We supply teaching kits to schools and colleges whose teams enter an underwater pipeline-inspection contest. They need a small untethered robotic fish that swims at the surface, follows a white pipe lying below it and signals each black mark on the pipe.

1. Volume is 500 a year. It is a middle-priced product: schools must afford it, and it should serve several seasons.
2. It swims with one jointed tail and no propeller. Swimming straight, the tail beats 25° to each side at 2 Hz. The same tail steers.
3. Students will hold the tail, or run it into a wall, at full power. Nothing may break.
4. Body and tail together stay within the contest's 500 mm. With its sensors on, the fish fits a case bay of 570 × 170 × 210 mm.
5. It weighs no more than 2 kg, floats level and does not roll over as it beats.
6. It is sealed to IP68 for a pool 0.5 m deep.
7. It runs 2.5 hours on a charge, and charges from our 12 V, 1.5 A adapters without being opened.
8. It carries six of the reflective infrared switches that clubs own: M18 × 1 barrels 38 mm long, 5 V, 25 mA. The pipe is 75 mm across. The fish must sense sideways drift and heading error, and teams must be able to re-aim the sensors with hand tools.
9. A judge standing 3 m away at the poolside must see the mark signal. One switch, reached from above, stops everything.
10. Students can see the controller's lamps with the hull shut, and can change the battery or the fin with hand tools.
11. We are a small maker of underwater robot kits. Tooling money covers about half a dozen moulds, and two people assemble by hand.

# The design

**What the pool and the students load it with**

1. *Pressure.* Half a metre of water gives only 5 kPa. Gas from a faulty battery is worse, so a relief valve opens at 0.3 bar. At that pressure a main hull joint is pushed apart by 0.03 × π × 39.25² = 145 N.

2. *Beat.* A sine of ±25° at 2 Hz peaks at 2π × 2 × 25 = 314°/s. Taking the whole fin (under 0.0083 m²) at its tip speed of 0.55 m/s, with a drag coefficient of 2, gives 2.5 N, so at most 0.25 N m. Turning round the water that moves with the fin takes about 0.67 kg × 0.06² × 69 rad/s² = 0.17 N m, at the ends of the stroke. The blocked tail, not swimming, therefore sets how strong the drive must be.

**A hull that opens and still seals**

3. *Round modules.* A hull split lengthwise would need about 790 mm of flat gasket, and some 20 screws at 40 mm pitch. I join round modules with O-rings instead: clear dome, front hull with ports, rear hull and stern cap.

4. *85 mm diameter.* Barrel 0.79 L, tapered rear 0.74 L and dome 0.22 L, less 0.08 L for the recess in the back, make 1.67 L. The parts add up to about 1.8 kg, above the 1.6 kg aimed at, but frame, sensors and tail displace about 0.3 L more. A 75 mm hull would give only 1.3 L and leave little or no reserve.

5. *Stepped joints.* Each main spigot has an O-ring at its tip in a 78.5 mm bore, while its screws sit in an 80 mm mouth on the wet side. The ring passes the screw holes free and is squeezed only by the ramp behind them. A 2.5 mm cord in a 1.9 mm gland is squeezed 24%. With three screws on the middle joint, each takes 48 N, or 6.4 MPa on the 2.5 mm ABS wall.

6. *Controls in a recess.* Switch, beacon, relief valve, vent and two lamps stand in a well in the back. Its floor is 16 mm above the hull's axis, under the expected waterline, so a drain would let the pool in. Splashes are tipped out.

**Turning the tail through a sealed wall**

7. *Servo lying down.* A standard servo standing on the tail's axis is 38.3 mm tall before any bearing or seal; the whole gear nose is 36 mm tall. A pushrod needs a sliding seal, and its crank keeps only half its lever at 60°. So the servo lies fore and aft, dry, and turns the upright tail shaft through 1:1 mitre gears. Swing is 60° each way: 35° to shift the centre of the beat for steering, plus 25° of beat.

8. *Torque.* The servo stalls at 1.5 N m. Gears of 95% leave 1.4 N m at the tail, a third of it continuously, against 0.25 N m needed. Unloaded speed is 400°/s; at 0.25 N m a straight torque-speed line leaves 328°/s, above 314.

9. *Gears and bearings.* At a mean pitch radius of 6.8 mm, stall puts 220 N on the teeth, about 215 MPa at their roots, which hardened C45 carries. Two 6801 bearings take the side load. The gear overhangs them, so the rear one sees about 450 N against a static rating of about 1 kN. A circlip takes the thrust, and the coupling floats on the servo's spline, so the servo gives torque only.

10. *Tail shaft.* Stainless 316 runs in two acetal bushes, each with a greased O-ring on the shaft and one in the nose. Each end drives one arm of a milled yoke through flats. With the torque shared, a 4 mm round inside the flats sees 56 MPa. Less the cross pin's 2 mm hole it sees 700 / (π × 4³ / 16 − 2 × 4² / 6) = 97 MPa, or 194 MPa if one arm takes all the torque; annealed 316 yields in shear at about 120 MPa.

11. *Fin.* EPDM thins from 6 mm at the root to 2.5 mm at the edge, so that it bends in the water. A loose plate and two screws clamp it to the yoke.

**Seeing a 75 mm pipe**

12. *Six places.* Over a centred pipe, whose edges lie at ±37.5 mm, the inner front pair at ±13 mm sees white and the outer pair at ±60 mm sees past it. The belly pair, at ±38 mm and further aft, watches the edges; comparing it with the front gives heading.

13. *Frame.* Perforated strips with holes at 10 mm pitch let teams bolt on brackets of their own. The outer sensors tilt through 60° in slotted arms. Brackets moulded into the hull would fix the aim for good. The other four stand on flat shelves, where nuts alone would only let them slide up and down. So two tapered rings of 2.5° lie under each of their nuts. Thick side to thin side they cancel; turned, they lean the sensor by up to 5° any way, which moves a belly sensor's aim about 345 × tan 5° = 30 mm on the pipe, whose top lies 425 mm down in a 0.5 m pool, with the sensor's shelf some 80 mm down. An 18 mm barrel leaning in 2 mm sheet needs 18 / cos 5° + 2 × tan 5° = 18.2 mm, and the holes are 18.5 mm. The tops move 34 × sin 5° = 3 mm at the front, where the dome is 4.5 mm away; the belly pair keeps about 0.5 mm to the hull. A leaning belly sensor reaches 76.7 mm below the hull's axis, so the feet stand at 79 mm.

14. *Ballast as backbone.* A 316 strip of 166 × 20 × 12 mm weighs 0.30 kg, hangs under the keel and carries the frame, so the frame needs no other spine.

**Power and wires**

15. The pack holds 7.4 V × 2.6 Ah = 19 Wh; at 6 W that is 3.2 hours. Charging enters a capped socket, behind a diode that keeps the wet contacts dead. The controller cuts the servo after 1 s over 1.5 A.

16. The rear hull must slide 110 mm to clear the battery tray. Its eleven wires therefore run in one braided sleeve, bent in a U that rolls as the hull moves. Cable ties take the pull, not the terminals.

**Making 500 a year**

- *Six moulds:* dome (PC), front hull, rear hull and well (ABS), fin (EPDM), tapered rings (acetal). The hull shells' mouths are bored afterwards, because the seals need better roundness than moulding gives.
- *Turned:* dome ring, bulkhead, stern cap and bushes in acetal; vent, coupling and tail shaft in metal. Another set of moulds would not pay for these.
- *Laser-cut:* straps, trays, frame and ballast. Bent parts are 5052 aluminium, with 2 mm inside radii in the 2 mm sheet.
- *Bought:* servo, gears, bearings, O-rings, sockets, switch, lamps, valve, battery and screws.

**Assembly and service**

1. Build the stern: lower bush, tail shaft with its gear, upper bush, yoke, drive shaft, circlip, then the servo, centred with the tail straight.
2. Fit out the well, bond it into the rear hull and close the stern.
3. Build power board, tray and battery on the bulkhead. Plug in and tie the loom with the rear hull drawn off, then slide the hull on.
4. Add the front hull, three straps and the head with its control board. Test under light vacuum through the vent, then shut it.
5. Clamp on the fin and hang the frame from two keel screws.

For a battery change, the vent is opened to let air in, three rear strap screws free the rear hull, and the pack's two cable ties are cut and replaced. The fin needs two screws.

**Check against the brief**

1. Volume: suits these processes. Price: not costed. Several seasons: not shown; servo, gears and shaft seals need an endurance run before release.
2. Beat of ±25° at 2 Hz: to be tested; the calculation leaves only 4% in hand on speed, before seal friction, and nothing once the pack falls below about 7.1 V, so a faster servo must be chosen. Steering: to be tested.
3. Blocked tail: not met yet, and to be tested. Gears and bearings carry stall by calculation; the tail shaft's drilled ends are the weak spot, and need a stronger steel, such as 17-4PH, or a larger diameter. The shock of hitting a wall is still to be worked out. The ±60° limit is in software only; what the tail meets beyond it must be checked, or a stop added.
4. Body and tail: met, 482 mm. Case: met, 514 × 154 × 206 mm over sensors and cable ties, with the outer sensors tilted to their lowest. They then hang about 13 mm below the frame's feet, so the fish can't stand on them. A judge who measures over the sensors would read 514 mm, so please ask the organisers how they measure.
5. Mass: met, about 1.8 kg. Level trim and roll: to be tested; I estimate the centre of mass 9 mm below the centre of buoyancy.
6. IP68 at 0.5 m: to be tested. The bulkhead has a wiring hole, so one leak floods the whole hull.
7. Run time: to be tested; 3.2 hours if it draws 6 W on average. Charging with the hull shut, from your adapters: met, 8.4 V × 1.2 A = 10 W of their 18 W.
8. Six sensors: met. Re-aiming: met, the outer pair through 60° in its arms, the other four by up to 5° any way on their tapered rings. Sensing of drift and heading: to be tested. The belly pair clears the bench by 3 mm, and by 2.3 mm when it leans.
9. Signal: the beacon's top lies 4 mm under the rim, so from abeam its middle shows from about 13° upward; a standing judge at 3 m looks down at about 28°. Brightness to be tested. One switch on top: met.
10. Clear dome, and battery and fin by hand tools: met. The bonded well does not come out.
11. Moulds: met, six. Assembly time: not costed.

design.py (build123d, millimetres) builds the pieces and their assembly, and ends with product, the parts list, where each made piece names the folder of its shop programs. Its other words: bodies: what moves as one, the first standing still; joins: how the copies of a body hold; joints: a tree, each at 0 in the pose drawn; holds_by: the pair that keeps a setting, or hand, or load; lifted: off the floor for this move; stops: copies that meet at the end of a range; couples: gears, screws, belts and cables; cables: drawn only; order: each copy with the way it comes from, and how far; show: about six seconds of the product at work; limbs: a latch, tab or flap that bends as part of its piece; yearly: how many are made in a year; spec: the ratings, loads, sizes and flows of such a product; drives: what moves each axis; balances: it walks, flies, swims or balances. Part 1 of 3:

FILE: design.py
"""Single-joint robotic fish that follows a pipe: sealed hull modules, one servo-driven tail and a frame of infrared pods."""

import math

from build123d import *


# Stations run aft from the dome's tip, heights from the hull's axis, and angles round the hull from port over the top.
AXIS_Z = 79  # the hull's axis above the feet
HULL_R = 42.5
WALL = 3
DRAFT = math.tan(math.radians(0.5))
DOME_L = 65
RING_W = 15
FRONT_L = 77
BAND_W = 7
REAR_L = 196
FRONT_X = DOME_L + RING_W
BAND_X = FRONT_X + FRONT_L
REAR_X = BAND_X + BAND_W
STERN_X = REAR_X + REAR_L

# Screws engage 2 diameters in plastics and 1 or more in metal
M3, M3_PITCH, M3_CLEAR, M3_FLATS = 3, 0.5, 3.4, 5.5
TAP_RUN = 0.8  # thread past a screw's tip, and drilled hole past the thread
DRILL_POINT = 0.3  # of the diameter

# Module joints: a stepped spigot with an O-ring at its tip. Screws and key sit in the step, on the wet side, where the shell's mouth is wider than the ring.
# Each mouth is bored after moulding and fits the step closely, so that the screws cannot draw it out of round
BORE_R, STEP, BORE_STOCK = 39.25, 0.75, 0.2  # the bore that seals, how much wider the mouth is, and what the mould leaves on both
STEP_PLAY, LAND_PLAY = 0.05, 0.1  # a side
STEP_R = BORE_R + STEP - STEP_PLAY
SPIGOT_L = 18
SEAL_L, RAMP_L = 6.5, 2  # the sealing land, and the ramp up to the step
RING_IN_R = 28.5
CORD = 2.5
GROOVE_W = 3.3
GLAND = 1.9  # from the groove's root to the bore: 24% squeeze, and over 12% with all sizes at their limits and the screws tight
GROOVE_IN = 2  # from the spigot's end
LEAD_L, LEAD_R = 1.5, 0.5  # lead-in for the O-rings
EDGE = 0.5
PIN_SCREW_IN = 7  # from the end of a hull shell
PIN_SCREW_AT = [45 + 90 * k for k in range(4)]  # clear of the gate to starboard and of the weld line to port
DISH_D, DISH_FLARE, HEAD_SEAT_R = 7.5, 60, 42.3  # each flanged head bears on the flat floor of a moulded dish, and is tightened to 0.2 N m
KEEL_AT = 270
RADIAL_THREAD = 8.4
AXIAL_THREAD = 7
KEY_D, KEY_L, KEY_HOLE, KEY_DEEP, KEY_IN = 3, 8, 2.9, 5.7, 2  # an ISO 2338 dowel in each spigot lets its shell go on one way only
KEY_NOTCH_L, KEY_PLAY = 4, 0.1
BAND_KEY_AT = 105
KEY_AT = 250  # the three other keys

# Dome and its ring
DOME_OUT = [(0, 0), (8, 18.5), (20, 28.5), (40, 37.5), (DOME_L, 40.5)]
DOME_IN = [(3, 0), (10.2, 16.4), (21.6, 25.9), (40.8, 33.9), (DOME_L, 35.8)]
SKIRT_R, SKIRT_L = 39, 12
SEAT_R = SKIRT_R + 0.1
DOME_CORD, DOME_GROOVE_X, DOME_GROOVE_W, DOME_GROOVE_R = 2, 7, 2.7, 40.5
DOME_SCREW_X, DOME_SCREW_AT = 3.5, (45, 165, 285)
INSERT_D, INSERT_L = 4, 3
CATCH_W, CATCH_R = 3.4, 37.2  # the screws' heads seat on the ring, and their tips stand free in this groove of the skirt
HEAD_TRAY_HOLES = [(-16, -29.5), (16, -29.5)]

# Front hull with its ring of sensor ports
PORT_X = 130
PORT_AT = [15 + 60 * k for k in range(6)]
CHARGE_AT, SERVICE_AT = PORT_AT[1:3]  # the two capped ports, which stand clear of the water and of all else
PORT_SEAT_R, PORT_SEAT_L = 41.2, 20  # moulded flats under the sockets
PORT_FLAT_R, PORT_FLAT_L = 37.7, 20  # inner seats for the nuts
PORT_D, PORT_ACROSS, PORT_PLAY = 13, 11.8, 0.2  # SP13 barrel and cut-out, whose flat keeps the socket from turning
RUBBER_T, RUBBER_SET = 1.5, 1.25  # sheet for gaskets, free and clamped
GASKET_D = 19
STRAP_AT = (45, 165, 285)
STRAP_X, STRAP_L, STRAP_W, STRAP_T = 128, 48, 12, 2
STRAP_FLARE, STRAP_TIP = 20, 6
STRAP_SCREW_X = (152, 172)
TAG_X, TAG_L, TAG_W = 103, 24, 16  # the plate that anchors the caps' lanyards
TAG_SCREW_X, TAG_SCREW, TAG_SCREW_L = 118, 2.2, 6.5
TAG_HOLE, TAG_PILOT, TAG_PILOT_DEEP = 2.4, 1.7, 5.5
TAG_RIB_R, TAG_RIB_W = 35.3, 4
LANYARD_X, LANYARD_Y, LANYARD_HOLE = 110, 5.5, 1.6

# Bulkhead, whose rim is the black band
FORE_SPIGOT_L, AFT_SPIGOT_L = 16, 19
LINK_Z, LINK_HOLE = 7, 24  # the harness to the head
BAND_THREAD = 10.8
BATTERY_TRAY_HOLES = [(-28.5, -17), (28.5, -17)]

# Rear hull and the well in its back
TAPER_X = 40  # where the barrel begins to close, from the shell's front
STERN_R = 31.5
STERN_BORE_R, REAR_WAIST = 28.75, 179  # the two cores meet at the waist
REAR_IN = [(60, 38.6), (120, 36.6), (176, 31.1)]
WELL_X, WELL_L, WELL_W, WELL_CORNER = 249, 112, 26, 2
LEDGE_Z, LEDGE_W = 30, 3  # a step in both side walls
DECK_Z, DECK_T, WELL_WALL = 16, 3, 2.5  # the floor lies under the waterline, so the well has no drain: its rim keeps the pool out, and splashes are tipped out
WELL_TAPER = math.tan(math.radians(3))
WELL_LIP, WELL_LIP_T = 5, 1.5  # the well is a moulding of its own, whose lip is bonded flush into a rebate
GLUE_GAP, WELL_ROUND = 0.1, 0.7
DIMPLE_X, DIMPLE_AT, DIMPLE_D = 196, 30, 2.5  # a blind dimple in the port side
DIMPLE_DEEP = 0.8
VENT_AT, VENT_M, VENT_PITCH, VENT_D, VENT_H, VENT_L, VENT_TIP = (200, 4), 5, 0.8, 8, 21, 12, 0.6
VENT_FOOT_D, VENT_FLATS, VENT_FLATS_L, VENT_THREAD, VENT_PLAIN = 11, 7, 5, 6.5, 1.2
VENT_BOSS_D, VENT_BOSS_H = 9, 8
VALVE_X, BEACON_X, SWITCH_X, LAMP_X = 220, 245, 268, (285.5, 298)
VALVE_D, BEACON_D, SWITCH_D, LAMP_D = 12, 16, 16, 6
DECK_BARRELS = [(VALVE_X, VALVE_D), (BEACON_X, BEACON_D), (SWITCH_X, SWITCH_D), *[(x, LAMP_D) for x in LAMP_X]]
DECK_PLAY, GLAND_W, GLAND_T, GLAND_EDGE = 0.2, 1.9, 1.2, 0.5  # each flange stops on the deck plate, whose hole is the gland of its O-ring: 20% squeeze
SMALL_CORD = 1.5

# Stern cap with the gear nose
CAP_W, CAP_RIM, CAP_FACE_R = 7, (5, 30.8), 29
STERN_STEP_R, STERN_SEAT_R = STERN_BORE_R + STEP - STEP_PLAY, 31.8  # the spigot's step, and the floors of the dishes over it
TAIL_X, TAIL_Z = 382, -10  # where the tail's axis crosses the servo's
TAIL_SWING, TAIL_POSE = 60, -42
NOSE_R, NOSE_UP, NOSE_DOWN = 13, 20.5, 15.5
SERVO_POCKET, POCKET_R = (25, 45, 5.6), 6.2  # width, height, depth, and its corners
NOSE_BORE, GEAR_WAY_X, SEAT_LEAD = 18, 377, 0.4  # one bore through the nose takes both bushes; another as wide lets the driving gear in
BEARING_BORE, BEARING_D, BEARING_W = 12, 21, 5  # 6801
BEARING_X, BEARING_FLOAT = (352.1, 362.5), 0.1  # two bearings take the gear's side load, and a circlip its thrust, so the servo gives torque only
BEARING_SEAT_D = BEARING_D + 0.02
CLIP_T, CLIP_B, CLIP_GROOVE_D, CLIP_GROOVE_W, CLIP_GAP, CLIP_HOLE = 1, 2.3, 22, 1.1, 4, 1.2  # inverted bore circlip 21 x 1
BUSH_L, BUSH_FLANGE_D, BUSH_FLANGE_T, BUSH_PRESS = 6, 21, 1, 0.08  # the yoke's arms keep the bushes in
BUSH_BORE, BUSH_PLAY = 6, 0.1
BUSH_SEAL_IN, BUSH_GROOVE_W, SHAFT_GROOVE_D, BUSH_GROOVE_D = 2.5, 2, 8.4, 15.6  # greased O-rings on the shaft and in the nose, squeezed 17 and 20%
MOUNT_R, MOUNT_T = 28, 4
MOUNT_HOLES = [(y, z) for y in (-19, 19) for z in (-10, 10)]

# Standard servo and the mitre gears behind it
SERVO_L, SERVO_W, SERVO_UP, SERVO_DOWN = 40, 20, 10, 26.7
SERVO_EARS, SERVO_EAR_T, SERVO_EAR_HOLE = 54, 2.5, 4.2
SERVO_HOLES = [(y, z) for y in (-5, 5) for z in (-24, 24)]
SERVO_COLLAR_D, SERVO_COLLAR_H = 13, 1.6
SPLINE_D, SPLINE_ROOT_D, SPLINE_TEETH, SPLINE_H = 5.9, 5.4, 25, 3.8  # 25T servo spline
SPLINE_PLAY = 0.04
MOUNT_X = STERN_X - SPIGOT_L - MOUNT_T
SERVO_X = MOUNT_X - SERVO_EAR_T
MODULE, TEETH, PRESSURE, BACKLASH = 1, 16, 20, 0.12
GEAR_FRONT, GEAR_BACK, GEAR_PIN = 6.1, 14, 11.75  # from the apex
GEAR_RIM = [(4.8, GEAR_FRONT), (5.95, 5), (8.65, 7.25), (8.65, 7.5), (6.65, 9.5)]  # radius, distance from the apex
GEAR_BORE, GEAR_HUB_D, GEAR_PLAY, GEAR_PIN_L = 6, 12, 0.02, 10
COUPLING_X = SERVO_X + SERVO_UP + SERVO_COLLAR_H + EDGE
COUPLING_D, SOCKET_DEEP, CHIP_ROOM = 14, 4, 2  # the socket floats on the spline
SHAFT_END_D, SHAFT_COLLAR_D, SHAFT_COLLAR_L, SHAFT_CONE_L = 5, 7, 2, 1.2  # the thin ends pass the O-rings without touching them
SHAFT_FLATS, SHAFT_PLAY = 4, 0.04
WASHER_T = 0.5  # ISO 7089 M3

# Yoke and fin
YOKE_R, ARM_T, END_PLAY = 10, 4, 0.1  # the lower arm takes the tail gear's thrust on the flange of its bush
YOKE_Z = (NOSE_UP - NOSE_DOWN) / 2  # its middle, above the servo's axis
FORK = (NOSE_UP + NOSE_DOWN) / 2 + BUSH_FLANGE_T + END_PLAY
ARM_Z = [YOKE_Z + side * (FORK + ARM_T / 2) for side in (-1, 1)]
WEB_X, WEB_END, YOKE_BEVEL, YOKE_BLEND = 14, 20, 6, 15
TONGUE_H, TONGUE_END, CHEEK_T = 25, 33, 3
CROSS_PIN_D, CROSS_PIN_L, CROSS_PIN_WALL = 2, 16, 0.4
FIN_ROOT_X, FIN_T, FIN_EDGE_T, FIN_TAPER_X = 21, 6, 2.5, 45
FIN_SET, CLAMP_PLAY = 5.4, 0.2  # a loose plate clamps the root to the yoke's one cheek
TONGUE_W = FIN_SET + 2 * CHEEK_T
FIN_SCREW_X, FIN_SCREW_Z = 27.5, (-7.5, 7.5)
FIN_LEADING = [(FIN_ROOT_X, 11), (40, 23), (61, 43), (78, 52)]
FIN_TRAILING = [(91, 49), (98, 30), (100, 0)]
FIN_BEND_X, FIN_BEND = 50, 25

# Bent and flat sheet: 2 mm aluminium
SHEET_T, BEND_R = 2, 2
BEND_OUT = BEND_R + SHEET_T

# Head tray and control board
TRAY_W, HEAD_TRAY_L, HEAD_FLANGE_R = 44, 58, 37.5
BOARD_T, BOARD_HOLE, POST_H = 1.6, 3.2, 6
STANDOFF_H, STANDOFF_THREAD, STANDOFF_STUD, CLINCH_D = 10, 6, 6, 4.2
CONTROL_X, CONTROL_L, CONTROL_W, CONTROL_NOSE = 70.5, 85, 50, 10
CONTROL_POSTS = [(x, y) for x in (-26.5, 13.5) for y in (-17, 17)]
PH, XH = (2, 3.9, 4.5, 8), (2.5, 4.9, 5.75, 9.8)  # JST headers: pitch, length over the end pins, depth, height with the plug
PORT_HEADERS = dict(zip(PORT_AT, [(37, -17), (29.5, -6.5), (29.5, 6.5), (37, 17), (29.5, 19), (29.5, -19)]))
HEAD_LINK = (37, 0)

# Power board, battery and tray
POWER_R = 28
POWER_POSTS = [(0, 23), (-20, -11.5), (20, -11.5)]
POWER_X = REAR_X + STANDOFF_H  # its plugs stand proud of the bulkhead's rim
SERVO_HEADER, BATTERY_HEADER, DECK_HEADER = (-19, 0), (-6.5, 0), (12.5, 0)  # three, four and eight pins, so that no plug fits another's place
POWER_LINK = (0, LINK_Z)
BATTERY_X, BATTERY_L, BATTERY_W, BATTERY_H = 192, 70, 37, 19
BATTERY_TRAY_Z, BATTERY_TRAY_L, BATTERY_TRAY_W, BATTERY_EAR_R, BATTERY_WAY_W = -29, 78, 40, 5, 30
TIE_X, TIE_W, TIE_T = (206, 250), 4.8, 1.2
WIRE_D, WIRE_PITCH = 1.3, 1.35

# Loom: the wires of deck and servo run in one sleeve, a level U above the battery. Its port leg is tied to a lug under the well, its starboard leg to a wall of the tray.
# The bend rolls half as far as the rear hull slides, so it stays inside the hull, and closing draws it in taut
LOOM_D, LOOM_BORE, LOOM_Z = 6, 5.4, -3.5
LOOM_TIE_W, LOOM_TIE_HOLE, LOOM_TIE_UP, LOOM_TIE_EDGE = 2.5, 3.4, 4, 1  # a tie passes through a hole so far to one side of the wires' axis, and round an edge so far to the other
LUG_Y, LUG_T, LUG_END = -15, 2.1, 4  # the lugs' outer face, their root, and how far lugs and wall reach past a tie
LUG_TIE_X, WALL_TIE_X = (209, 220), (217, 239)
RUN_TIE_X, RUN_Z, HAIRPIN_Z = (229, 296), 6.5, 9  # the fixed run along the well lies above the U, and turns down into the sleeve
LOOM_Y = (LUG_Y - LOOM_D / 2, BATTERY_TRAY_W / 2 + BEND_R - LOOM_D / 2)
LOOM_R = (LOOM_Y[1] - LOOM_Y[0]) / 2
LOOM_X = (LUG_TIE_X[0] - LOOM_TIE_W, WALL_TIE_X[0] - 2 * LOOM_TIE_W)  # the sleeve's two ends
REAR_TRAVEL, LOOM_SPARE = 110, 5  # so far drawn off, the hull lies clear of the tray
LOOM_BEND_X = LUG_TIE_X[-1] + REAR_TRAVEL / 2 + LOOM_SPARE

# Sensor frame of perforated strips
STRIP_W, STRIP_PITCH, STRIP_HOLE, STRIP_HOLES = 10, 10, 3.2, 19
STRIP_L = STRIP_HOLES * STRIP_PITCH
UPRIGHT_T = 4
FRAME_Y = 58  # outside of the front bar's legs
RAIL_Y, RAIL_Z = FRAME_Y - SHEET_T, -61  # a rail's outer face, and its row of holes
LEG_HOLES = (15, 25)
LEG_L = LEG_HOLES[-1] + STRIP_W / 2
BAR_X, BAR_W = 9, 16
PIVOT_X = BAR_X + LEG_HOLES[0]
BEAM_X = (104, 204)  # the ends of the two cross beams are the feet that the fish stands on
PLATE_T, BEAM_H, BEAM_END, BEAM_SLOPE = 8, 8, 14, 6
BEAM_BOLT_Y, BEAM_THREAD, RAIL_PLAY = 5, 8.8, 0.3
KEEL_GAP = 8  # a saddle under the front keel screw keeps the frame from rocking
KEEL_Z = -HULL_R - KEEL_GAP
BALLAST_X, BALLAST_L, BALLAST_W, BALLAST_T = 52, 166, 20, 12  # it floats the fish level and low
KEEL_SEAT, KEEL_PLAY, SADDLE_LEG, SPACER_D = 2, 0.2, 4, 6  # saddle and spacer are let into the ballast
BALLAST_NOTCH = (14, 11)  # round the lowest plug: from the centre line, radius
KEEL_SCREW_X = (FRONT_X + PIN_SCREW_IN, BAND_X + BAND_W / 2)
BELLY_Z = KEEL_Z - BALLAST_T
BELLY_POD_X, BELLY_POD_Y, BELLY_POD_OUT = 170, 38, 11.5
BELLY_SCREW_X, BELLY_BAR_W = (180, 192), 12

# Infrared pods and their brackets
POD_D, POD_L, POD_CAP_D, POD_CAP_L = 18, 38, 17, 5  # M18 x 1 sensor barrel
POD_HOLE, POD_RING_R, POD_NUT_D, POD_NUT_T = 18.5, 13, 24, 4
AIM_SLOPE, AIM_T = math.tan(math.radians(2.5)), 1.5  # tapered rings, and their thickness in the middle; two under each nut lean an inner or belly pod by up to 5 degrees
TWIN_Y, TWIN_REACH, TWIN_RISE, TWIN_FOOT_W, TWIN_POD_OUT = 13, 22, 19, 32, 8
ARM_REACH, ARM_BEND, ARM_POD_OUT = 42, (-26, -12), 25
ARM_ENDS, ARM_WAIST, ARM_LOBE = 9, 16, 11  # the flange reaches so far below the pivot at its ends and beside the bend, and so far above it; deeper at the waist to bear a knock
ARM_RELIEF = 6
POD_TILT, POD_SWING = 21, 30

# Sealed sockets, plugs and caps
SOCKET_FLANGE_T, SOCKET_FRONT, SOCKET_BACK, SOCKET_PINS = 2.5, 10.5, 9, 3
PORT_FLANGE_D = 19
CAP_D, CAP_CROWN_D, CAP_H, CAP_FLUTES = 18, 14, 19, 10
PLUG_ELBOW, PLUG_ARM = 18, 16
PLUG_TURN = {15: -90, 195: 180, 255: 180, 315: 180}  # which way each plug's outlet points
FLANGE_T = 1.5
SWITCH_FLANGE_D, SWITCH_HEAD_D, SWITCH_HEAD_H, SWITCH_BACK = 22, 18, 12, 12
BEACON_BASE_D, BEACON_BASE_H, BEACON_LENS_D, BEACON_H, BEACON_BACK = 23, 3, 21, 17, 12
LAMP_FLANGE_D, LAMP_LENS_D, LAMP_H, LAMP_BACK = 12, 7, 5, 10
VALVE_HEAD_D, VALVE_H, VALVE_BACK = 18, 19, 9
NUT_T = 3

UP = (Align.CENTER, Align.CENTER, Align.MIN)
DOWN = (Align.CENTER, Align.CENTER, Align.MAX)


def radial(x, angle, r):
    """A place on the hull at station x, with z pointing outward and x aft."""
    return Pos(x, 0, 0) * Rot(90 - angle, 0, 0) * Pos(0, 0, r)


def aft(x, y=0, z=0):
    """A place with z pointing aft and y up."""
    return Location(Plane((x, y, z), (0, 1, 0), (1, 0, 0)))


def fore(x, y=0, z=0):
    """A place with z pointing ahead and y up."""
    return Location(Plane((x, y, z), (0, -1, 0), (-1, 0, 0)))


def abeam(x, side, y, z):
    """A place on the port (-1) or starboard (1) side, with z pointing outboard and y up."""
    return Location(Plane((x, side * y, z), (-side, 0, 0), (0, side, 0)))


def outline(points, plane=Plane.XY):
    with BuildSketch(plane) as sketch:
        with BuildLine():
            Polyline(*points, close=True)
        make_face()
    return sketch.sketch


def turned(section):
    """A round part about z, from its (radius, height) outline."""
    with BuildPart() as part:
        revolve(outline(section, Plane.XZ), Axis.Z)
    return part.part


def drilled(d, deep, thread=0.0, major=0.0):
    """The room of a blind hole below z = 0, with its drill point and, if it is tapped, its thread."""
    mouth = [(major / 2, 1), (major / 2, -thread), (d / 2, -thread)] if thread else [(d / 2, 1)]
    return turned([(0, 1), *mouth, (d / 2, -deep), (0, -deep - DRILL_POINT * d)])


def tapped(thread):
    return drilled(M3 - M3_PITCH, thread + TAP_RUN, thread, M3)


def dish():
    """The room of a screw's seat, with its floor on z = 0; it flares, so that the mould's half draws off it."""
    return turned([(0, 0), (DISH_D / 2, 0), (DISH_D / 2 + WALL * math.tan(math.radians(DISH_FLARE)), WALL), (0, WALL)])


def screw_seats(x, r):
    return [radial(x, a, r) for a in PIN_SCREW_AT]


def spigot(end, way, length=SPIGOT_L, r=BORE_R):
    """Outline of the spigot for a bore of radius r, from its free end to its shoulder: lead-in, O-ring groove, ramp and step."""
    far, land, step = GROOVE_IN + GROOVE_W, r - LAND_PLAY, r + STEP - STEP_PLAY
    profile = [(0, land - LEAD_R), (LEAD_L, land), (GROOVE_IN, land), (GROOVE_IN, r - GLAND), (far, r - GLAND), (far, land), (SEAL_L, land), (SEAL_L + RAMP_L, step), (length, step)]
    return [(end + way * x, radius) for x, radius in profile]


def ramp_start(length):
    """How far inside a mouth its ramp begins; it stays clear of the spigot's, so that the shell stops on the shoulder."""
    return length - SEAL_L - RAMP_L + EDGE


def mouth(end, way, length=SPIGOT_L, r=BORE_R):
    """Outline of a shell's mouth from its end inward: the O-ring passes the screw holes free, and is squeezed only by the ramp behind them."""
    ramp = ramp_start(length)
    profile = [(0, STEP + LEAD_R), (LEAD_L, STEP), (ramp, STEP), (ramp + RAMP_L, 0), (length + EDGE, 0)]
    return [(end + way * x, r + up) for x, up in profile]


def cored_mouth(end, way, length=SPIGOT_L, r=BORE_R):
    """The mouth as it is moulded, with draft and with stock for the boring bar."""
    ramp = ramp_start(length)
    return [(end + way * x, r + up - BORE_STOCK) for x, up in ((0, STEP), (ramp, STEP - ramp * DRAFT), (ramp + RAMP_L, 0))]


def bored(profile):
    """The room inside a mouth's outline."""
    with BuildPart() as room:
        revolve(outline([(profile[0][0], 0), *profile, (profile[-1][0], 0)]), Axis.X)
    return room.part


def key_notch(end, way, angle, r=HULL_R):
    """The room of the notch in a shell's mouth that finds the spigot's key."""
    width = KEY_D / 2 + KEY_PLAY
    half = [(0, width + EDGE), (way * EDGE, width), (way * KEY_NOTCH_L, width - KEY_NOTCH_L * DRAFT)]
    with BuildPart() as notch:
        extrude(outline([*half, *[(x, -y) for x, y in half[::-1]]], Plane(radial(end, angle, r))), WALL + 1, both=True)
    return notch.part


def bend(start, end, y, way=1):
    """A square bend that rises from a flat on z = 0: it runs along x, and leaves the flat at y toward way."""
    with BuildPart() as knee:
        with BuildSketch(Plane.YZ.offset(start)):
            with Locations((y, BEND_OUT)):
                Circle(BEND_OUT)
                Circle(BEND_R, mode=Mode.SUBTRACT)
            with Locations((y + way * BEND_OUT / 2, BEND_OUT / 2)):
                Rectangle(BEND_OUT, BEND_OUT, mode=Mode.INTERSECT)
        extrude(amount=end - start)
    return knee.part


def leg_plane(y):
    """The outer face of a leg that is bent up at y toward +y; it is extruded by SHEET_T."""
    return Plane.XZ.offset(-y - BEND_OUT)


# Hull


def dome_side(points):
    with BuildLine() as side:
        Spline(*points, tangents=((0, 1), (1, 0.02)))
    return side.line


def dome_moulding():
    (_, out_r), (_, in_r), end = DOME_OUT[-1], DOME_IN[-1], DOME_L + SKIRT_L
    with BuildPart() as dome:
        with BuildSketch():
            with BuildLine():
                add([dome_side(DOME_OUT), dome_side(DOME_IN)])
                Line(DOME_OUT[0], DOME_IN[0])
                Polyline((DOME_L, out_r), (DOME_L, SKIRT_R), (end - LEAD_L, SKIRT_R - (SKIRT_L - LEAD_L) * DRAFT), (end, SKIRT_R - LEAD_R),
                         (end, in_r + SKIRT_L * DRAFT), (DOME_L, in_r))
            make_face()
        revolve(axis=Axis.X)
    return dome.part


def make_dome():
    with BuildPart() as dome:
        add(dome_moulding())
        with Locations(aft(DOME_L + DOME_SCREW_X - CATCH_W / 2)):
            add(sleeve(2 * CATCH_R, 2 * SEAT_R, CATCH_W), mode=Mode.SUBTRACT)
    return dome.part


def make_dome_ring():
    end, groove = RING_W + SPIGOT_L, DOME_GROOVE_X + DOME_GROOVE_W
    section = [(0, SEAT_R + LEAD_R), (0, HULL_R - EDGE), (EDGE, HULL_R), (RING_W, HULL_R), *spigot(end, -1)[::-1],
               (end, RING_IN_R + EDGE), (end - EDGE, RING_IN_R), (SKIRT_L + EDGE, RING_IN_R), (SKIRT_L + EDGE, SEAT_R),
               (groove, SEAT_R), (groove, DOME_GROOVE_R), (DOME_GROOVE_X, DOME_GROOVE_R), (DOME_GROOVE_X, SEAT_R), (LEAD_L, SEAT_R)]
    with BuildPart() as ring:
        revolve(outline(section), Axis.X)
        with Locations(*[radial(DOME_SCREW_X, a, HULL_R) for a in DOME_SCREW_AT]):
            Hole(INSERT_D / 2, 2 * WALL)
        with Locations(*[radial(RING_W + PIN_SCREW_IN, a, STEP_R) for a in (*PIN_SCREW_AT, KEEL_AT)]):
            add(tapped(RADIAL_THREAD), mode=Mode.SUBTRACT)
        with Locations(radial(RING_W + KEY_IN, KEY_AT, STEP_R)):
            add(drilled(KEY_HOLE, KEY_DEEP), mode=Mode.SUBTRACT)
        with Locations(*[aft(end, y, z) for y, z in HEAD_TRAY_HOLES]):
            add(tapped(AXIAL_THREAD), mode=Mode.SUBTRACT)
    return ring.part


def front_notches():
    return [key_notch(0, 1, KEY_AT), key_notch(FRONT_L, -1, BAND_KEY_AT)]


def front_hull_moulding():
    """The shell as it leaves the mould: its two cores meet at the ports."""
    mid = PORT_X - FRONT_X
    waist = BORE_R - BORE_STOCK - (mid - ramp_start(SPIGOT_L) - RAMP_L) * DRAFT
    section = [(0, HULL_R), (FRONT_L, HULL_R), *cored_mouth(FRONT_L, -1, FORE_SPIGOT_L), (mid, waist), *cored_mouth(0, 1)[::-1]]
    half = PORT_SEAT_L / 2
    with BuildPart(mode=Mode.PRIVATE) as seat:
        extrude(outline([(-half, 0), (half, 0), (half + WALL, WALL), (-half - WALL, WALL)], Plane.XZ), PORT_SEAT_L, both=True)
    with BuildPart() as shell:
        revolve(outline(section), Axis.X)
        with Locations(*[radial(mid, a, PORT_FLAT_R) for a in PORT_AT]):
            Box(PORT_FLAT_L, PORT_SEAT_L, WALL - 1, align=UP)
        with Locations(*[radial(mid, a, PORT_SEAT_R) for a in PORT_AT]):
            add(seat.part, mode=Mode.SUBTRACT)
        with BuildSketch(radial(mid, STRAP_AT[0], TAG_RIB_R) * Rot(0, -90, 0)):
            Rectangle(BORE_R + 1 - TAG_RIB_R, TAG_RIB_W, align=(Align.MIN, Align.CENTER))
        extrude(amount=PORT_X - TAG_SCREW_X + TAG_RIB_W, taper=0.6)
        add(front_notches(), mode=Mode.SUBTRACT)
        with Locations(*screw_seats(PIN_SCREW_IN, HEAD_SEAT_R)):
            add(dish(), mode=Mode.SUBTRACT)
    return shell.part


def barrel_outline(play=0.0):
    """An SP13 barrel, with its flat toward +x."""
    with BuildSketch() as barrel:
        Circle((PORT_D + play) / 2)
        with Locations(((PORT_ACROSS - PORT_D) / 2, 0)):
            Rectangle(PORT_ACROSS + play, 2 * PORT_D, mode=Mode.INTERSECT)
    return barrel.sketch


def make_front_hull():
    with BuildPart() as shell:
        add(front_hull_moulding())
        add([bored(mouth(0, 1)), bored(mouth(FRONT_L, -1, FORE_SPIGOT_L))], mode=Mode.SUBTRACT)
        with BuildSketch(*[radial(PORT_X - FRONT_X, a, PORT_SEAT_R) for a in PORT_AT]):
            add(barrel_outline(PORT_PLAY))
        extrude(amount=-2 * WALL, mode=Mode.SUBTRACT)
        with Locations(*screw_seats(PIN_SCREW_IN, HEAD_SEAT_R), radial(PIN_SCREW_IN, KEEL_AT, HULL_R), *[radial(STRAP_SCREW_X[0] - FRONT_X, a, HULL_R) for a in STRAP_AT]):
            Hole(M3_CLEAR / 2, 2 * WALL)
        with Locations(radial(TAG_SCREW_X - FRONT_X, STRAP_AT[0], HULL_R)):
            add(drilled(TAG_PILOT, TAG_PILOT_DEEP), mode=Mode.SUBTRACT)
    return shell.part


def make_bulkhead():
    end = BAND_W + AFT_SPIGOT_L
    section = [(0, 0), (0, RING_IN_R), (EDGE - FORE_SPIGOT_L, RING_IN_R), (-FORE_SPIGOT_L, RING_IN_R + EDGE), *spigot(-FORE_SPIGOT_L, 1, FORE_SPIGOT_L),
               (0, HULL_R), (BAND_W, HULL_R), *spigot(end, -1, AFT_SPIGOT_L)[::-1],
               (end, RING_IN_R + EDGE), (end - EDGE, RING_IN_R), (BAND_W, RING_IN_R), (BAND_W, 0)]
    with BuildPart() as bulkhead:
        revolve(outline(section), Axis.X)
        with Locations(aft(0, 0, LINK_Z)):
            Hole(LINK_HOLE / 2, BAND_W)
        with Locations(*[aft(0, y, z) for y, z in POWER_POSTS]):
            Hole(M3 / 2, BAND_W)
        with Locations(*[aft(end, y, z) for y, z in BATTERY_TRAY_HOLES]):
            add(tapped(AXIAL_THREAD), mode=Mode.SUBTRACT)
        with Locations(*[radial(x - BAND_X, a, STEP_R) for x in STRAP_SCREW_X for a in STRAP_AT]):
            add(tapped(RADIAL_THREAD), mode=Mode.SUBTRACT)
        with Locations(radial(-KEY_IN, BAND_KEY_AT, STEP_R), radial(BAND_W + KEY_IN, KEY_AT, STEP_R)):
            add(drilled(KEY_HOLE, KEY_DEEP), mode=Mode.SUBTRACT)
        with Locations(radial(BAND_W / 2, KEEL_AT, HULL_R)):
            add(tapped(BAND_THREAD), mode=Mode.SUBTRACT)
    return bulkhead.part


def rear_skin(under=0.0):
    """The rear hull's outside, or a surface so far under it, as one solid."""
    shoulder, stern = (TAPER_X, HULL_R - under), (REAR_L, STERN_R - under)
    with BuildPart() as skin:
        with BuildSketch():
            with BuildLine():
                Polyline(stern, (REAR_L, 0), (0, 0), (0, shoulder[1]), shoulder)
                TangentArc(shoulder, stern, tangent=(1, 0))
            make_face()
        revolve(axis=Axis.X)
    return skin.part


def rear_room():
    waist = (REAR_WAIST, STERN_BORE_R - BORE_STOCK - (REAR_L - ramp_start(SPIGOT_L) - RAMP_L - REAR_WAIST) * DRAFT)
    with BuildPart() as room:
        with BuildSketch():
            with BuildLine():
                ThreePointArc(*REAR_IN)
                Polyline(REAR_IN[-1], waist, *cored_mouth(REAR_L, -1, r=STERN_BORE_R)[::-1], (REAR_L, 0), (0, 0), *cored_mouth(0, 1, AFT_SPIGOT_L), REAR_IN[0])
            make_face()
        revolve(axis=Axis.X)
    return room.part


def rear_notches():
    return [key_notch(0, 1, KEY_AT), key_notch(REAR_L, -1, KEY_AT, STERN_R)]


def well_block(grow, bottom, x=0, rounding=0.0, ledge=LEDGE_W):
    """The well's tapered room from bottom up past the hull, larger all round by grow, and at its sides by ledge."""
    with BuildPart() as block:
        for z in (bottom, HULL_R + 5):
            out = grow + (z - DECK_Z) * WELL_TAPER
            with BuildSketch(Plane.XY.offset(z)):
                with Locations((x, 0)):
                    RectangleRounded(WELL_L + 2 * out, WELL_W + 2 * (out + ledge), WELL_CORNER + out)
        loft(ruled=True)
        if rounding:
            fillet(block.faces().sort_by(Axis.Z)[0].edges(), rounding)
    return block.part


def well_lip(play=0.0, x=0):
    """All that lies outside the lip's underside, for a well whose middle is at x."""
    with BuildPart() as lip:
        add(well_block(WELL_WALL + WELL_LIP + play, DECK_Z, x))
        add(Pos(x + REAR_X - WELL_X, 0, 0) * rear_skin(WELL_LIP_T + play), mode=Mode.SUBTRACT)
    return lip.part


def rear_hull_moulding():
    with BuildPart() as shell:
        add(rear_skin())
        add(rear_room(), mode=Mode.SUBTRACT)
        add(well_block(WELL_WALL + GLUE_GAP, DECK_Z, WELL_X - REAR_X), mode=Mode.SUBTRACT)
        add(well_lip(GLUE_GAP, WELL_X - REAR_X), mode=Mode.SUBTRACT)
        add(rear_notches(), mode=Mode.SUBTRACT)
        with Locations(*screw_seats(REAR_L - PIN_SCREW_IN, STERN_SEAT_R)):
            add(dish(), mode=Mode.SUBTRACT)
    return shell.part


def make_rear_hull():
    with BuildPart() as shell:
        add(rear_hull_moulding())
        add([bored(mouth(0, 1, AFT_SPIGOT_L)), bored(mouth(REAR_L, -1, r=STERN_BORE_R))], mode=Mode.SUBTRACT)
        with Locations(*[radial(STRAP_SCREW_X[1] - REAR_X, a, HULL_R) for a in STRAP_AT], *screw_seats(REAR_L - PIN_SCREW_IN, STERN_SEAT_R)):
            Hole(M3_CLEAR / 2, 2 * WALL)
        with Locations(radial(DIMPLE_X - REAR_X, DIMPLE_AT, HULL_R)):
            add(drilled(DIMPLE_D, DIMPLE_DEEP), mode=Mode.SUBTRACT)
    return shell.part


def well_ties():
    """Station and height of the wires at each tie under the well."""
    return [*[(x, LOOM_Z) for x in LUG_TIE_X], *[(x, RUN_Z) for x in RUN_TIE_X]]


def lug_holes():
    return [abeam(x - WELL_X, -1, -LUG_Y, z + LOOM_TIE_UP) for x, z in well_ties()]


def well_lugs():
    """Two ribs that carry the port wall on downward: a stepped one for the sleeve and the run above it, and a short one astern."""
    root, (near, far) = DECK_Z - 1, RUN_TIE_X
    with BuildPart() as lugs:
        for first, last, z in ((*LUG_TIE_X, LOOM_Z), (LUG_TIE_X[-1], near, RUN_Z), (far, far, RUN_Z)):
            with BuildSketch(Plane.XY.offset(root)):
                with Locations(((first + last) / 2 - WELL_X, LUG_Y + LUG_T / 2)):
                    Rectangle(last - first + 2 * LUG_END, LUG_T)
            extrude(amount=z - LOOM_TIE_EDGE - root, taper=0.6)
    return lugs.part


def well_outside():
    """The well with its lip, its vent boss and the loom's lugs, solid."""
    with BuildPart() as tub:
        add(well_block(WELL_WALL, DECK_Z - DECK_T, rounding=WELL_WALL, ledge=0))
        add(well_block(WELL_WALL, LEDGE_Z - WELL_WALL))
        add(well_lip())
        add(well_lugs())
        with Locations((VENT_AT[0] - WELL_X, VENT_AT[1], DECK_Z - DECK_T)):
            Cone(VENT_BOSS_D / 2 - VENT_BOSS_H * WELL_TAPER, VENT_BOSS_D / 2, VENT_BOSS_H, align=DOWN)
    return tub.part


def well_moulding(vent=VENT_M):
    with BuildPart() as well:
        add(well_outside())
        add(Pos(REAR_X - WELL_X, 0, 0) * rear_skin(), mode=Mode.INTERSECT)  # the rim is flush with the hull
        add(well_block(0, DECK_Z, rounding=WELL_ROUND, ledge=0), mode=Mode.SUBTRACT)
        add(well_block(0, LEDGE_Z), mode=Mode.SUBTRACT)
        for x, d in DECK_BARRELS:
            with Locations((x - WELL_X, 0, DECK_Z)):
                Hole((d + DECK_PLAY) / 2, DECK_T)
        with Locations((VENT_AT[0] - WELL_X, VENT_AT[1], DECK_Z)):
            Hole(vent / 2, DECK_T + VENT_BOSS_H)
    return well.part


def make_well():
    with BuildPart() as well:
        add(well_moulding())
        with Locations(*lug_holes()):
            Hole(LOOM_TIE_HOLE / 2, LUG_T)
    return well.part


def make_deck_plate():
    with BuildPart() as plate:
        with BuildSketch():
            RectangleRounded(WELL_L - 2 * GLAND_EDGE, WELL_W - 2 * GLAND_EDGE, WELL_CORNER)
            for x, d in DECK_BARRELS:
                with Locations((x - WELL_X, 0)):
                    Circle(d / 2 + GLAND_W, mode=Mode.SUBTRACT)
            with Locations((VENT_AT[0] - WELL_X, VENT_AT[1])):
                Circle(VENT_M / 2 + GLAND_W, mode=Mode.SUBTRACT)
        extrude(amount=GLAND_T)
    return plate.part


def make_port_gasket():
    with BuildPart() as gasket:
        with BuildSketch():
            Circle(GASKET_D / 2)
            Circle(PORT_D / 2, mode=Mode.SUBTRACT)
        extrude(amount=RUBBER_T)
    return gasket.part


def make_vent_pipe():
    """Its mouth stands above the water. The screw in it comes out to let the air go as the hull is closed, and for the vacuum test."""
    bore = (M3 - M3_PITCH) / 2
    section = [(bore, -VENT_L), (VENT_M / 2 - VENT_TIP, -VENT_L), (VENT_M / 2, VENT_TIP - VENT_L), (VENT_M / 2, 0), (VENT_FOOT_D / 2, 0), (VENT_FOOT_D / 2, FLANGE_T),
               (VENT_D / 2, FLANGE_T), (VENT_D / 2, VENT_H), (bore, VENT_H)]
    with BuildPart() as pipe:
        revolve(outline(section, Plane.XZ), Axis.Z)
        with BuildSketch(Plane.XY.offset(VENT_H)):
            Circle(VENT_D)
            RegularPolygon(VENT_FLATS / 2, 6, major_radius=False, mode=Mode.SUBTRACT)
        extrude(amount=-VENT_FLATS_L, mode=Mode.SUBTRACT)
        with Locations((0, 0, VENT_H)):
            Hole(M3 / 2, VENT_THREAD)
    return pipe.part


def make_strap():
    """Its aft end is flared, to lead the rear hull in under it."""
    knee = BEND_R + STRAP_T
    with BuildPart() as strap:
        with BuildSketch():
            flat = Rectangle(STRAP_L, STRAP_W, align=(Align.MIN, Align.CENTER))
            fillet(flat.vertices().group_by(Axis.X)[0], 1)
            with Locations(*[(x - STRAP_X, 0) for x in STRAP_SCREW_X]):
                Circle(M3_CLEAR / 2, mode=Mode.SUBTRACT)
        extrude(amount=STRAP_T)
        revolve(strap.faces().sort_by(Axis.X)[-1], Axis((STRAP_L, 0, knee), (0, -1, 0)), STRAP_FLARE)
        with BuildSketch(Pos(STRAP_L, 0, knee) * Rot(0, -STRAP_FLARE, 0) * Pos(0, 0, -knee)):
            tip = Rectangle(STRAP_TIP, STRAP_W, align=(Align.MIN, Align.CENTER))
            fillet(tip.vertices().group_by(Axis.X)[-1], 1)
        extrude(amount=STRAP_T)
    return strap.part


def make_lanyard_plate():
    with BuildPart() as plate:
        with BuildSketch():
            with Locations((TAG_L / 2, 0)):
                RectangleRounded(TAG_L, TAG_W, 1)
            with Locations((TAG_SCREW_X - TAG_X, 0)):
                Circle(TAG_HOLE / 2, mode=Mode.SUBTRACT)
            with Locations(*[(LANYARD_X - TAG_X, side * LANYARD_Y) for side in (-1, 1)]):
                Circle(LANYARD_HOLE / 2, mode=Mode.SUBTRACT)
        extrude(amount=STRAP_T)
    return plate.part


# Tail module


def drive_bore():
    """Radius and station of the bore on the servo's axis: lead-in, circlip's groove, bearings' seat, and the gear's way."""
    start, clip, floor, seat = STERN_X - SPIGOT_L + SERVO_POCKET[2], BEARING_X[0] - CLIP_GROOVE_W, BEARING_X[1] + BEARING_W + BEARING_FLOAT, BEARING_SEAT_D / 2
    return [(seat + SEAT_LEAD, start), (seat, start + SEAT_LEAD), (seat, clip), (CLIP_GROOVE_D / 2, clip), (CLIP_GROOVE_D / 2, BEARING_X[0]), (seat, BEARING_X[0]),
            (seat, floor), (NOSE_BORE / 2, floor), (NOSE_BORE / 2, GEAR_WAY_X)]


def make_stern_cap():
    pivot, bore = TAIL_X - STERN_X, drive_bore()
    section = [(-SPIGOT_L, 0), *spigot(-SPIGOT_L, 1, r=STERN_BORE_R), (0, STERN_R), CAP_RIM, (CAP_W, CAP_FACE_R), (CAP_W, 0)]
    r, lead = NOSE_BORE / 2, SEAT_LEAD / math.tan(math.radians(30))
    through = [(0, -NOSE_DOWN), (r + SEAT_LEAD, -NOSE_DOWN), (r, lead - NOSE_DOWN), (r, NOSE_UP - lead), (r + SEAT_LEAD, NOSE_UP), (0, NOSE_UP)]
    with BuildPart() as cap:
        revolve(outline(section), Axis.X)
        with BuildSketch(Plane.XY.offset(TAIL_Z - NOSE_DOWN)):
            with BuildLine():
                Polyline((pivot, NOSE_R), (CAP_W, NOSE_R), (CAP_W, -NOSE_R), (pivot, -NOSE_R))
                ThreePointArc((pivot, -NOSE_R), (pivot + NOSE_R, 0), (pivot, NOSE_R))
            make_face()
        extrude(amount=NOSE_UP + NOSE_DOWN)
        with BuildSketch(Plane.YZ.offset(-SPIGOT_L)):
            RectangleRounded(*SERVO_POCKET[:2], POCKET_R)
        extrude(amount=SERVO_POCKET[2], mode=Mode.SUBTRACT)
        with Locations(aft(-STERN_X, 0, TAIL_Z)):
            add(turned([(0, bore[0][1]), *bore, (0, GEAR_WAY_X)]), mode=Mode.SUBTRACT)
        with Locations((pivot, 0, TAIL_Z)):
            add(turned(through), mode=Mode.SUBTRACT)
        with Locations(*[fore(-SPIGOT_L, y, z) for y, z in MOUNT_HOLES]):
            add(tapped(AXIAL_THREAD), mode=Mode.SUBTRACT)
        with Locations(*[radial(-PIN_SCREW_IN, a, STERN_STEP_R) for a in PIN_SCREW_AT]):
            add(tapped(RADIAL_THREAD), mode=Mode.SUBTRACT)
        with Locations(radial(-KEY_IN, KEY_AT, STERN_STEP_R)):
            add(drilled(KEY_HOLE, KEY_DEEP), mode=Mode.SUBTRACT)
    return cap.part


def bush_section():
    """Radius and height of a bush's outside, from its inner end to the top of its flange, which seats on z = 0."""
    r = (NOSE_BORE + BUSH_PRESS) / 2
    return [(r - SEAT_LEAD, -BUSH_L), (r, SEAT_LEAD - BUSH_L), (r, 0), (BUSH_FLANGE_D / 2, 0), (BUSH_FLANGE_D / 2, BUSH_FLANGE_T)]


def make_tail_bush():
    """Acetal, which doesn't swell in water, with an O-ring inside and one outside."""
    bore = BUSH_BORE / 2
    section = [(bore + SEAT_LEAD, -BUSH_L), *bush_section(), (bore, BUSH_FLANGE_T), (bore, SEAT_LEAD - BUSH_L)]
    with BuildPart() as bush:
        revolve(outline(section, Plane.XZ), Axis.Z)
        with Locations((0, 0, -BUSH_SEAL_IN)):
            Cylinder(SHAFT_GROOVE_D / 2, BUSH_GROOVE_W, mode=Mode.SUBTRACT)
        with Locations((0, 0, -BUSH_SEAL_IN - BUSH_GROOVE_W / 2)):
            add(sleeve(BUSH_GROOVE_D, BUSH_FLANGE_D, BUSH_GROOVE_W), mode=Mode.SUBTRACT)
    return bush.part


def make_servo_mount():
    with BuildPart() as mount:
        with BuildSketch():
            Circle(MOUNT_R)
            RectangleRounded(SERVO_W + 0.5, SERVO_L + 0.5, 1, mode=Mode.SUBTRACT)
            with Locations(*MOUNT_HOLES):
                Circle(M3_CLEAR / 2, mode=Mode.SUBTRACT)
            with Locations(*SERVO_HOLES):
                Circle(M3 / 2, mode=Mode.SUBTRACT)
        extrude(amount=MOUNT_T)
    return mount.part


def spline_points(play=0.0):
    """The servo's 25-tooth spline, tips and roots in turn."""
    radii = [(SPLINE_D + play) / 2, (SPLINE_ROOT_D + play) / 2] * SPLINE_TEETH
    return [(r * math.cos(k * math.pi / SPLINE_TEETH), r * math.sin(k * math.pi / SPLINE_TEETH)) for k, r in enumerate(radii)]


def coupling_section():
    """Radius and height from the servo's end: a journal for each bearing, the collar between them, and the gear's seat."""
    front, rear = BEARING_X[0] + BEARING_W - COUPLING_X, BEARING_X[1] - COUPLING_X
    back, end = TAIL_X - GEAR_BACK - COUPLING_X, TAIL_X - GEAR_FRONT - EDGE - COUPLING_X
    journal, seat = BEARING_BORE / 2 + 0.005, (GEAR_BORE - GEAR_PLAY) / 2
    return [(journal - EDGE, 0), (journal, EDGE), (journal, front), (COUPLING_D / 2, front),
            (COUPLING_D / 2, rear), (journal, rear), (journal, back - 0.3), (journal - 0.3, back), (seat, back), (seat, end - 0.3), (seat - 0.3, end)]


def across(z):
    """A place on the z axis at a height, from which a cross hole runs along y."""
    return Pos(0, 0, z) * Rot(90, 0, 0)


def make_coupling():
    section = coupling_section()
    with BuildPart() as coupling:
        revolve(outline([(0, 0), *section, (0, section[-1][1])], Plane.XZ), Axis.Z)
        Cylinder(SPLINE_ROOT_D / 2, SOCKET_DEEP + CHIP_ROOM, align=UP, mode=Mode.SUBTRACT)
        extrude(outline(spline_points(SPLINE_PLAY)), SOCKET_DEEP, (0, 0, 1), mode=Mode.SUBTRACT)
        with Locations(across(TAIL_X - GEAR_PIN - COUPLING_X)):
            Hole(CROSS_PIN_D / 2, GEAR_BORE)
    return coupling.part


def tail_shaft_section():
    """Radius and height from the servo's axis, from the lower end up: end, journal, collar, gear's seat, journal, end."""
    low, high = YOKE_Z - FORK + END_PLAY, YOKE_Z + FORK - END_PLAY
    tip, end, journal, seat, collar = ARM_T + END_PLAY, SHAFT_END_D / 2, (BUSH_BORE - BUSH_PLAY) / 2, (GEAR_BORE - GEAR_PLAY) / 2, GEAR_FRONT - SHAFT_COLLAR_L
    return [(end - 0.3, low - tip), (end, low - tip + 0.3), (end, low), (journal, low + SHAFT_CONE_L), (journal, collar), (SHAFT_COLLAR_D / 2, collar),
            (SHAFT_COLLAR_D / 2, GEAR_FRONT), (seat, GEAR_FRONT), (seat, GEAR_BACK - EDGE), (journal, GEAR_BACK), (journal, high - SHAFT_CONE_L), (end, high),
            (end, high + tip - 0.3), (end - 0.3, high + tip)]


def make_tail_shaft():
    section = tail_shaft_section()
    with BuildPart() as shaft:
        revolve(outline([(0, section[0][1]), *section, (0, section[-1][1])], Plane.XZ), Axis.Z)
        with Locations(*[(0, side * (SHAFT_FLATS - SHAFT_PLAY + SHAFT_END_D) / 2, z) for side in (-1, 1) for z in ARM_Z]):
            Box(SHAFT_END_D, SHAFT_END_D, ARM_T + 2 * END_PLAY, mode=Mode.SUBTRACT)
        with Locations(*[across(z) for z in (*ARM_Z, GEAR_PIN)]):
            Hole(CROSS_PIN_D / 2, GEAR_BORE)
    return shaft.part


def yoke_plan():
    """The yoke from above: a drop round the tail shaft that blends into the tongue."""
    reach = math.hypot(WEB_END, TONGUE_W / 2)
    touch = math.atan2(TONGUE_W / 2, WEB_END) + math.acos(YOKE_R / reach)
    x, y = YOKE_R * math.cos(touch), YOKE_R * math.sin(touch)
    with BuildSketch() as plan:
        with BuildLine():
            ThreePointArc((x, y), (-YOKE_R, 0), (x, -y))
            Polyline((x, -y), (WEB_END, -TONGUE_W / 2), (TONGUE_END, -TONGUE_W / 2), (TONGUE_END, TONGUE_W / 2), (WEB_END, TONGUE_W / 2), (x, y))
        make_face()
        fillet(plan.vertices().group_by(Axis.X)[-2], YOKE_BLEND)
    return plan.sketch

def make_yoke():
    top = FORK + ARM_T
    side = [(-YOKE_R - 1, top), (WEB_END - YOKE_BEVEL, top), (WEB_END, top - YOKE_BEVEL), (WEB_END, TONGUE_H / 2), (TONGUE_END, TONGUE_H / 2)]
    with BuildPart() as yoke:
        extrude(yoke_plan(), top, both=True)
        extrude(outline([*side, *[(x, -z) for x, z in side[::-1]]], Plane.XZ), YOKE_R + 1, both=True, mode=Mode.INTERSECT)
        with Locations((WEB_X, 0, 0)):
            Box(WEB_X + YOKE_R, 2 * YOKE_R, 2 * FORK, align=(Align.MAX, Align.CENTER, Align.CENTER), mode=Mode.SUBTRACT)
        with Locations((FIN_ROOT_X, -FIN_SET / 2, 0)):
            Box(TONGUE_END, TONGUE_W, TONGUE_H, align=(Align.MIN, Align.MIN, Align.CENTER), mode=Mode.SUBTRACT)
        with Locations((SHAFT_END_D / 2, 0, 0)):  # the arms slide onto the shaft's flats from astern
            Box(2 * YOKE_R, SHAFT_FLATS, 2 * top, align=(Align.MAX, Align.CENTER, Align.CENTER), mode=Mode.SUBTRACT)
        with Locations(*[across(z - YOKE_Z) for z in ARM_Z]):
            Hole(CROSS_PIN_D / 2, 2 * YOKE_R)
        with Locations(*[Pos(FIN_SCREW_X, 0, z) * Rot(90, 0, 0) for z in FIN_SCREW_Z]):
            Hole(M3_CLEAR / 2, TONGUE_W)
    return yoke.part


def make_fin_clamp():
    with BuildPart() as clamp:
        with BuildSketch():
            with Locations(((FIN_ROOT_X + CLAMP_PLAY + TONGUE_END) / 2, 0)):
                RectangleRounded(TONGUE_END - FIN_ROOT_X - CLAMP_PLAY, TONGUE_H, 1)
            with Locations(*[(FIN_SCREW_X, z) for z in FIN_SCREW_Z]):
                Circle(M3_CLEAR / 2, mode=Mode.SUBTRACT)
        extrude(amount=CHEEK_T)
    return clamp.part


def make_fin():
    """A fan that thins toward its trailing edge; the water bends it in use."""
    upper, end = [*FIN_LEADING, *FIN_TRAILING], FIN_TRAILING[-1][0] + 1
    taper = [(0, FIN_T / 2), (FIN_TAPER_X, FIN_T / 2), (end, FIN_EDGE_T / 2)]
    with BuildPart() as fin:
        with BuildSketch(Plane.XZ):
            with BuildLine():
                edge = Spline(*upper, tangents=((1, 0.5), (0, -1)))
                mirror(edge, Plane.XZ)
                Line(upper[0], (FIN_ROOT_X, -upper[0][1]))
            make_face()
            with Locations(*[(FIN_SCREW_X, z) for z in FIN_SCREW_Z]):
                Circle(M3_CLEAR / 2, mode=Mode.SUBTRACT)
        extrude(amount=FIN_T, both=True)
        extrude(outline([*taper, *[(x, -y) for x, y in taper[::-1]]]), end, both=True, mode=Mode.INTERSECT)
    return fin.part


# Trays and boards


def make_head_tray():
    """It hangs upside down: the bend leaves at y = 0, and the flange is screwed to the dome ring."""
    ahead = FRONT_X + SPIGOT_L - BEND_R - CONTROL_X
    with BuildPart() as tray:
        with BuildSketch():
            with Locations((0, -HEAD_TRAY_L / 2)):
                base = Rectangle(TRAY_W, HEAD_TRAY_L)
            fillet(base.vertices().group_by(Axis.Y)[0], 4)
            with Locations(*[(y, x - ahead) for x, y in CONTROL_POSTS]):
                Circle(CLINCH_D / 2, mode=Mode.SUBTRACT)
        extrude(amount=SHEET_T)
        add(bend(-TRAY_W / 2, TRAY_W / 2, 0))
        with BuildSketch(leg_plane(0)):
            with Locations((0, BEND_OUT)):
                Rectangle(TRAY_W, HEAD_FLANGE_R, align=(Align.CENTER, Align.MIN))
            Circle(HEAD_FLANGE_R, mode=Mode.INTERSECT)
            with Locations(*[(y, -z) for y, z in HEAD_TRAY_HOLES]):
                Circle(M3_CLEAR / 2, mode=Mode.SUBTRACT)
        extrude(amount=SHEET_T)
    return tray.part


def loom_wall(start):
    """The wall that the loom is tied to, for a tray whose flat begins at station start; it is bent up along x."""
    (first, last), height = (x - start for x in WALL_TIE_X), LOOM_Z - BATTERY_TRAY_Z
    with BuildPart() as wall:
        add(bend(first - LUG_END, last + LUG_END, BATTERY_TRAY_W / 2))
        with BuildSketch(leg_plane(BATTERY_TRAY_W / 2)):
            with Locations(((first + last) / 2, BEND_OUT)):
                leg = Rectangle(last - first + 2 * LUG_END, height + LOOM_TIE_EDGE - BEND_OUT, align=(Align.CENTER, Align.MIN))
            fillet(leg.vertices().group_by(Axis.Y)[-1], 2)
            with Locations((first, height - LOOM_TIE_UP), (last, height - LOOM_TIE_UP)):
                Circle(LOOM_TIE_HOLE / 2, mode=Mode.SUBTRACT)
        extrude(amount=SHEET_T)
    return wall.part


def make_battery_tray():
    """The bend leaves at y = 0, and the two ears are screwed to the bulkhead."""
    ear_y, ear_z = BATTERY_TRAY_HOLES[1][0], BATTERY_TRAY_HOLES[1][1] - BATTERY_TRAY_Z
    start, edge = REAR_X + AFT_SPIGOT_L + BEND_OUT, BATTERY_TRAY_W / 2
    half = [(edge, BEND_OUT), (edge, BEND_OUT + 2), (ear_y + BATTERY_EAR_R, ear_z - 2), (ear_y + BATTERY_EAR_R, ear_z + BATTERY_EAR_R),
            (ear_y - BATTERY_EAR_R, ear_z + BATTERY_EAR_R), (BATTERY_WAY_W / 2, ear_z)]
    with BuildPart() as tray:
        with BuildSketch():
            with Locations((0, -BATTERY_TRAY_L / 2)):
                base = Rectangle(BATTERY_TRAY_W, BATTERY_TRAY_L)
            fillet(base.vertices().group_by(Axis.Y)[0], 4)
            with Locations(*[(side * edge, start - x) for side in (-1, 1) for x in TIE_X]):
                RectangleRounded(BATTERY_TRAY_W - BATTERY_W, TIE_W + 2, 1, mode=Mode.SUBTRACT)
        extrude(amount=SHEET_T)
        add(loom_wall(start), rotation=(0, 0, -90))
        add(bend(-edge, edge, 0))
        with BuildSketch(leg_plane(0)) as flange:
            add(outline([*half, *[(-y, z) for y, z in half[::-1]]]))
            fillet([v for v in flange.vertices() if v.Y > BEND_OUT + 3], 2)
            with Locations((-ear_y, ear_z), (ear_y, ear_z)):
                Circle(M3_CLEAR / 2, mode=Mode.SUBTRACT)
        extrude(amount=SHEET_T)
    return tray.part


def control_outline():
    x, y = CONTROL_L / 2, CONTROL_W / 2
    return [(x, -y), (x, y), (CONTROL_NOSE - x, y), (-x, y - CONTROL_NOSE), (-x, CONTROL_NOSE - y), (CONTROL_NOSE - x, -y)]


def make_control_board():
    with BuildPart() as board:
        extrude(outline(control_outline()), BOARD_T, (0, 0, 1))
        with Locations(*CONTROL_POSTS):
            Hole(BOARD_HOLE / 2, BOARD_T)
    return board.part


def make_power_board():
    with BuildPart() as board:
        Cylinder(POWER_R, BOARD_T, align=UP)
        with Locations(*POWER_POSTS):
            Hole(BOARD_HOLE / 2, BOARD_T)
    return board.part


# Sensor frame


def make_saddle():
    """It stands in a groove across the ballast, with a leg down each side."""
    with BuildPart() as saddle:
        with BuildSketch():
            with Locations((0, -SADDLE_LEG)):
                Rectangle(BALLAST_W + 2 * SADDLE_LEG, 3 * KEEL_GAP, align=(Align.CENTER, Align.MIN))
            Rectangle(BALLAST_W + 2 * KEEL_PLAY, SADDLE_LEG, align=(Align.CENTER, Align.MAX), mode=Mode.SUBTRACT)
            with Locations((0, KEEL_SEAT - KEEL_Z)):
                Circle(HULL_R, mode=Mode.SUBTRACT)
        extrude(amount=PLATE_T)
        with Locations(Pos(0, 0, PLATE_T / 2) * Rot(90, 0, 0)):
            Hole(M3_CLEAR / 2, 2 * KEEL_GAP)
    return saddle.part


def ballast_holes():
    return [*[(x - BALLAST_X, 0) for x in (*KEEL_SCREW_X, *BELLY_SCREW_X)], *[(x - BALLAST_X, side * BEAM_BOLT_Y) for x in BEAM_X for side in (-1, 1)]]


def make_ballast_strip():
    with BuildPart() as strip:
        with BuildSketch():
            Rectangle(BALLAST_L, BALLAST_W, align=(Align.MIN, Align.CENTER))
            with Locations((PORT_X - BALLAST_X, BALLAST_NOTCH[0])):
                Circle(BALLAST_NOTCH[1], mode=Mode.SUBTRACT)
            with Locations(*ballast_holes()):
                Circle(M3_CLEAR / 2, mode=Mode.SUBTRACT)
        extrude(amount=BALLAST_T)
        with Locations((KEEL_SCREW_X[0] - BALLAST_X, 0, BALLAST_T)):
            Box(PLATE_T + KEEL_PLAY, BALLAST_W, KEEL_SEAT, align=DOWN, mode=Mode.SUBTRACT)
        with Locations((KEEL_SCREW_X[1] - BALLAST_X, 0, BALLAST_T)):
            Hole((SPACER_D + KEEL_PLAY) / 2, KEEL_SEAT)
    return strip.part
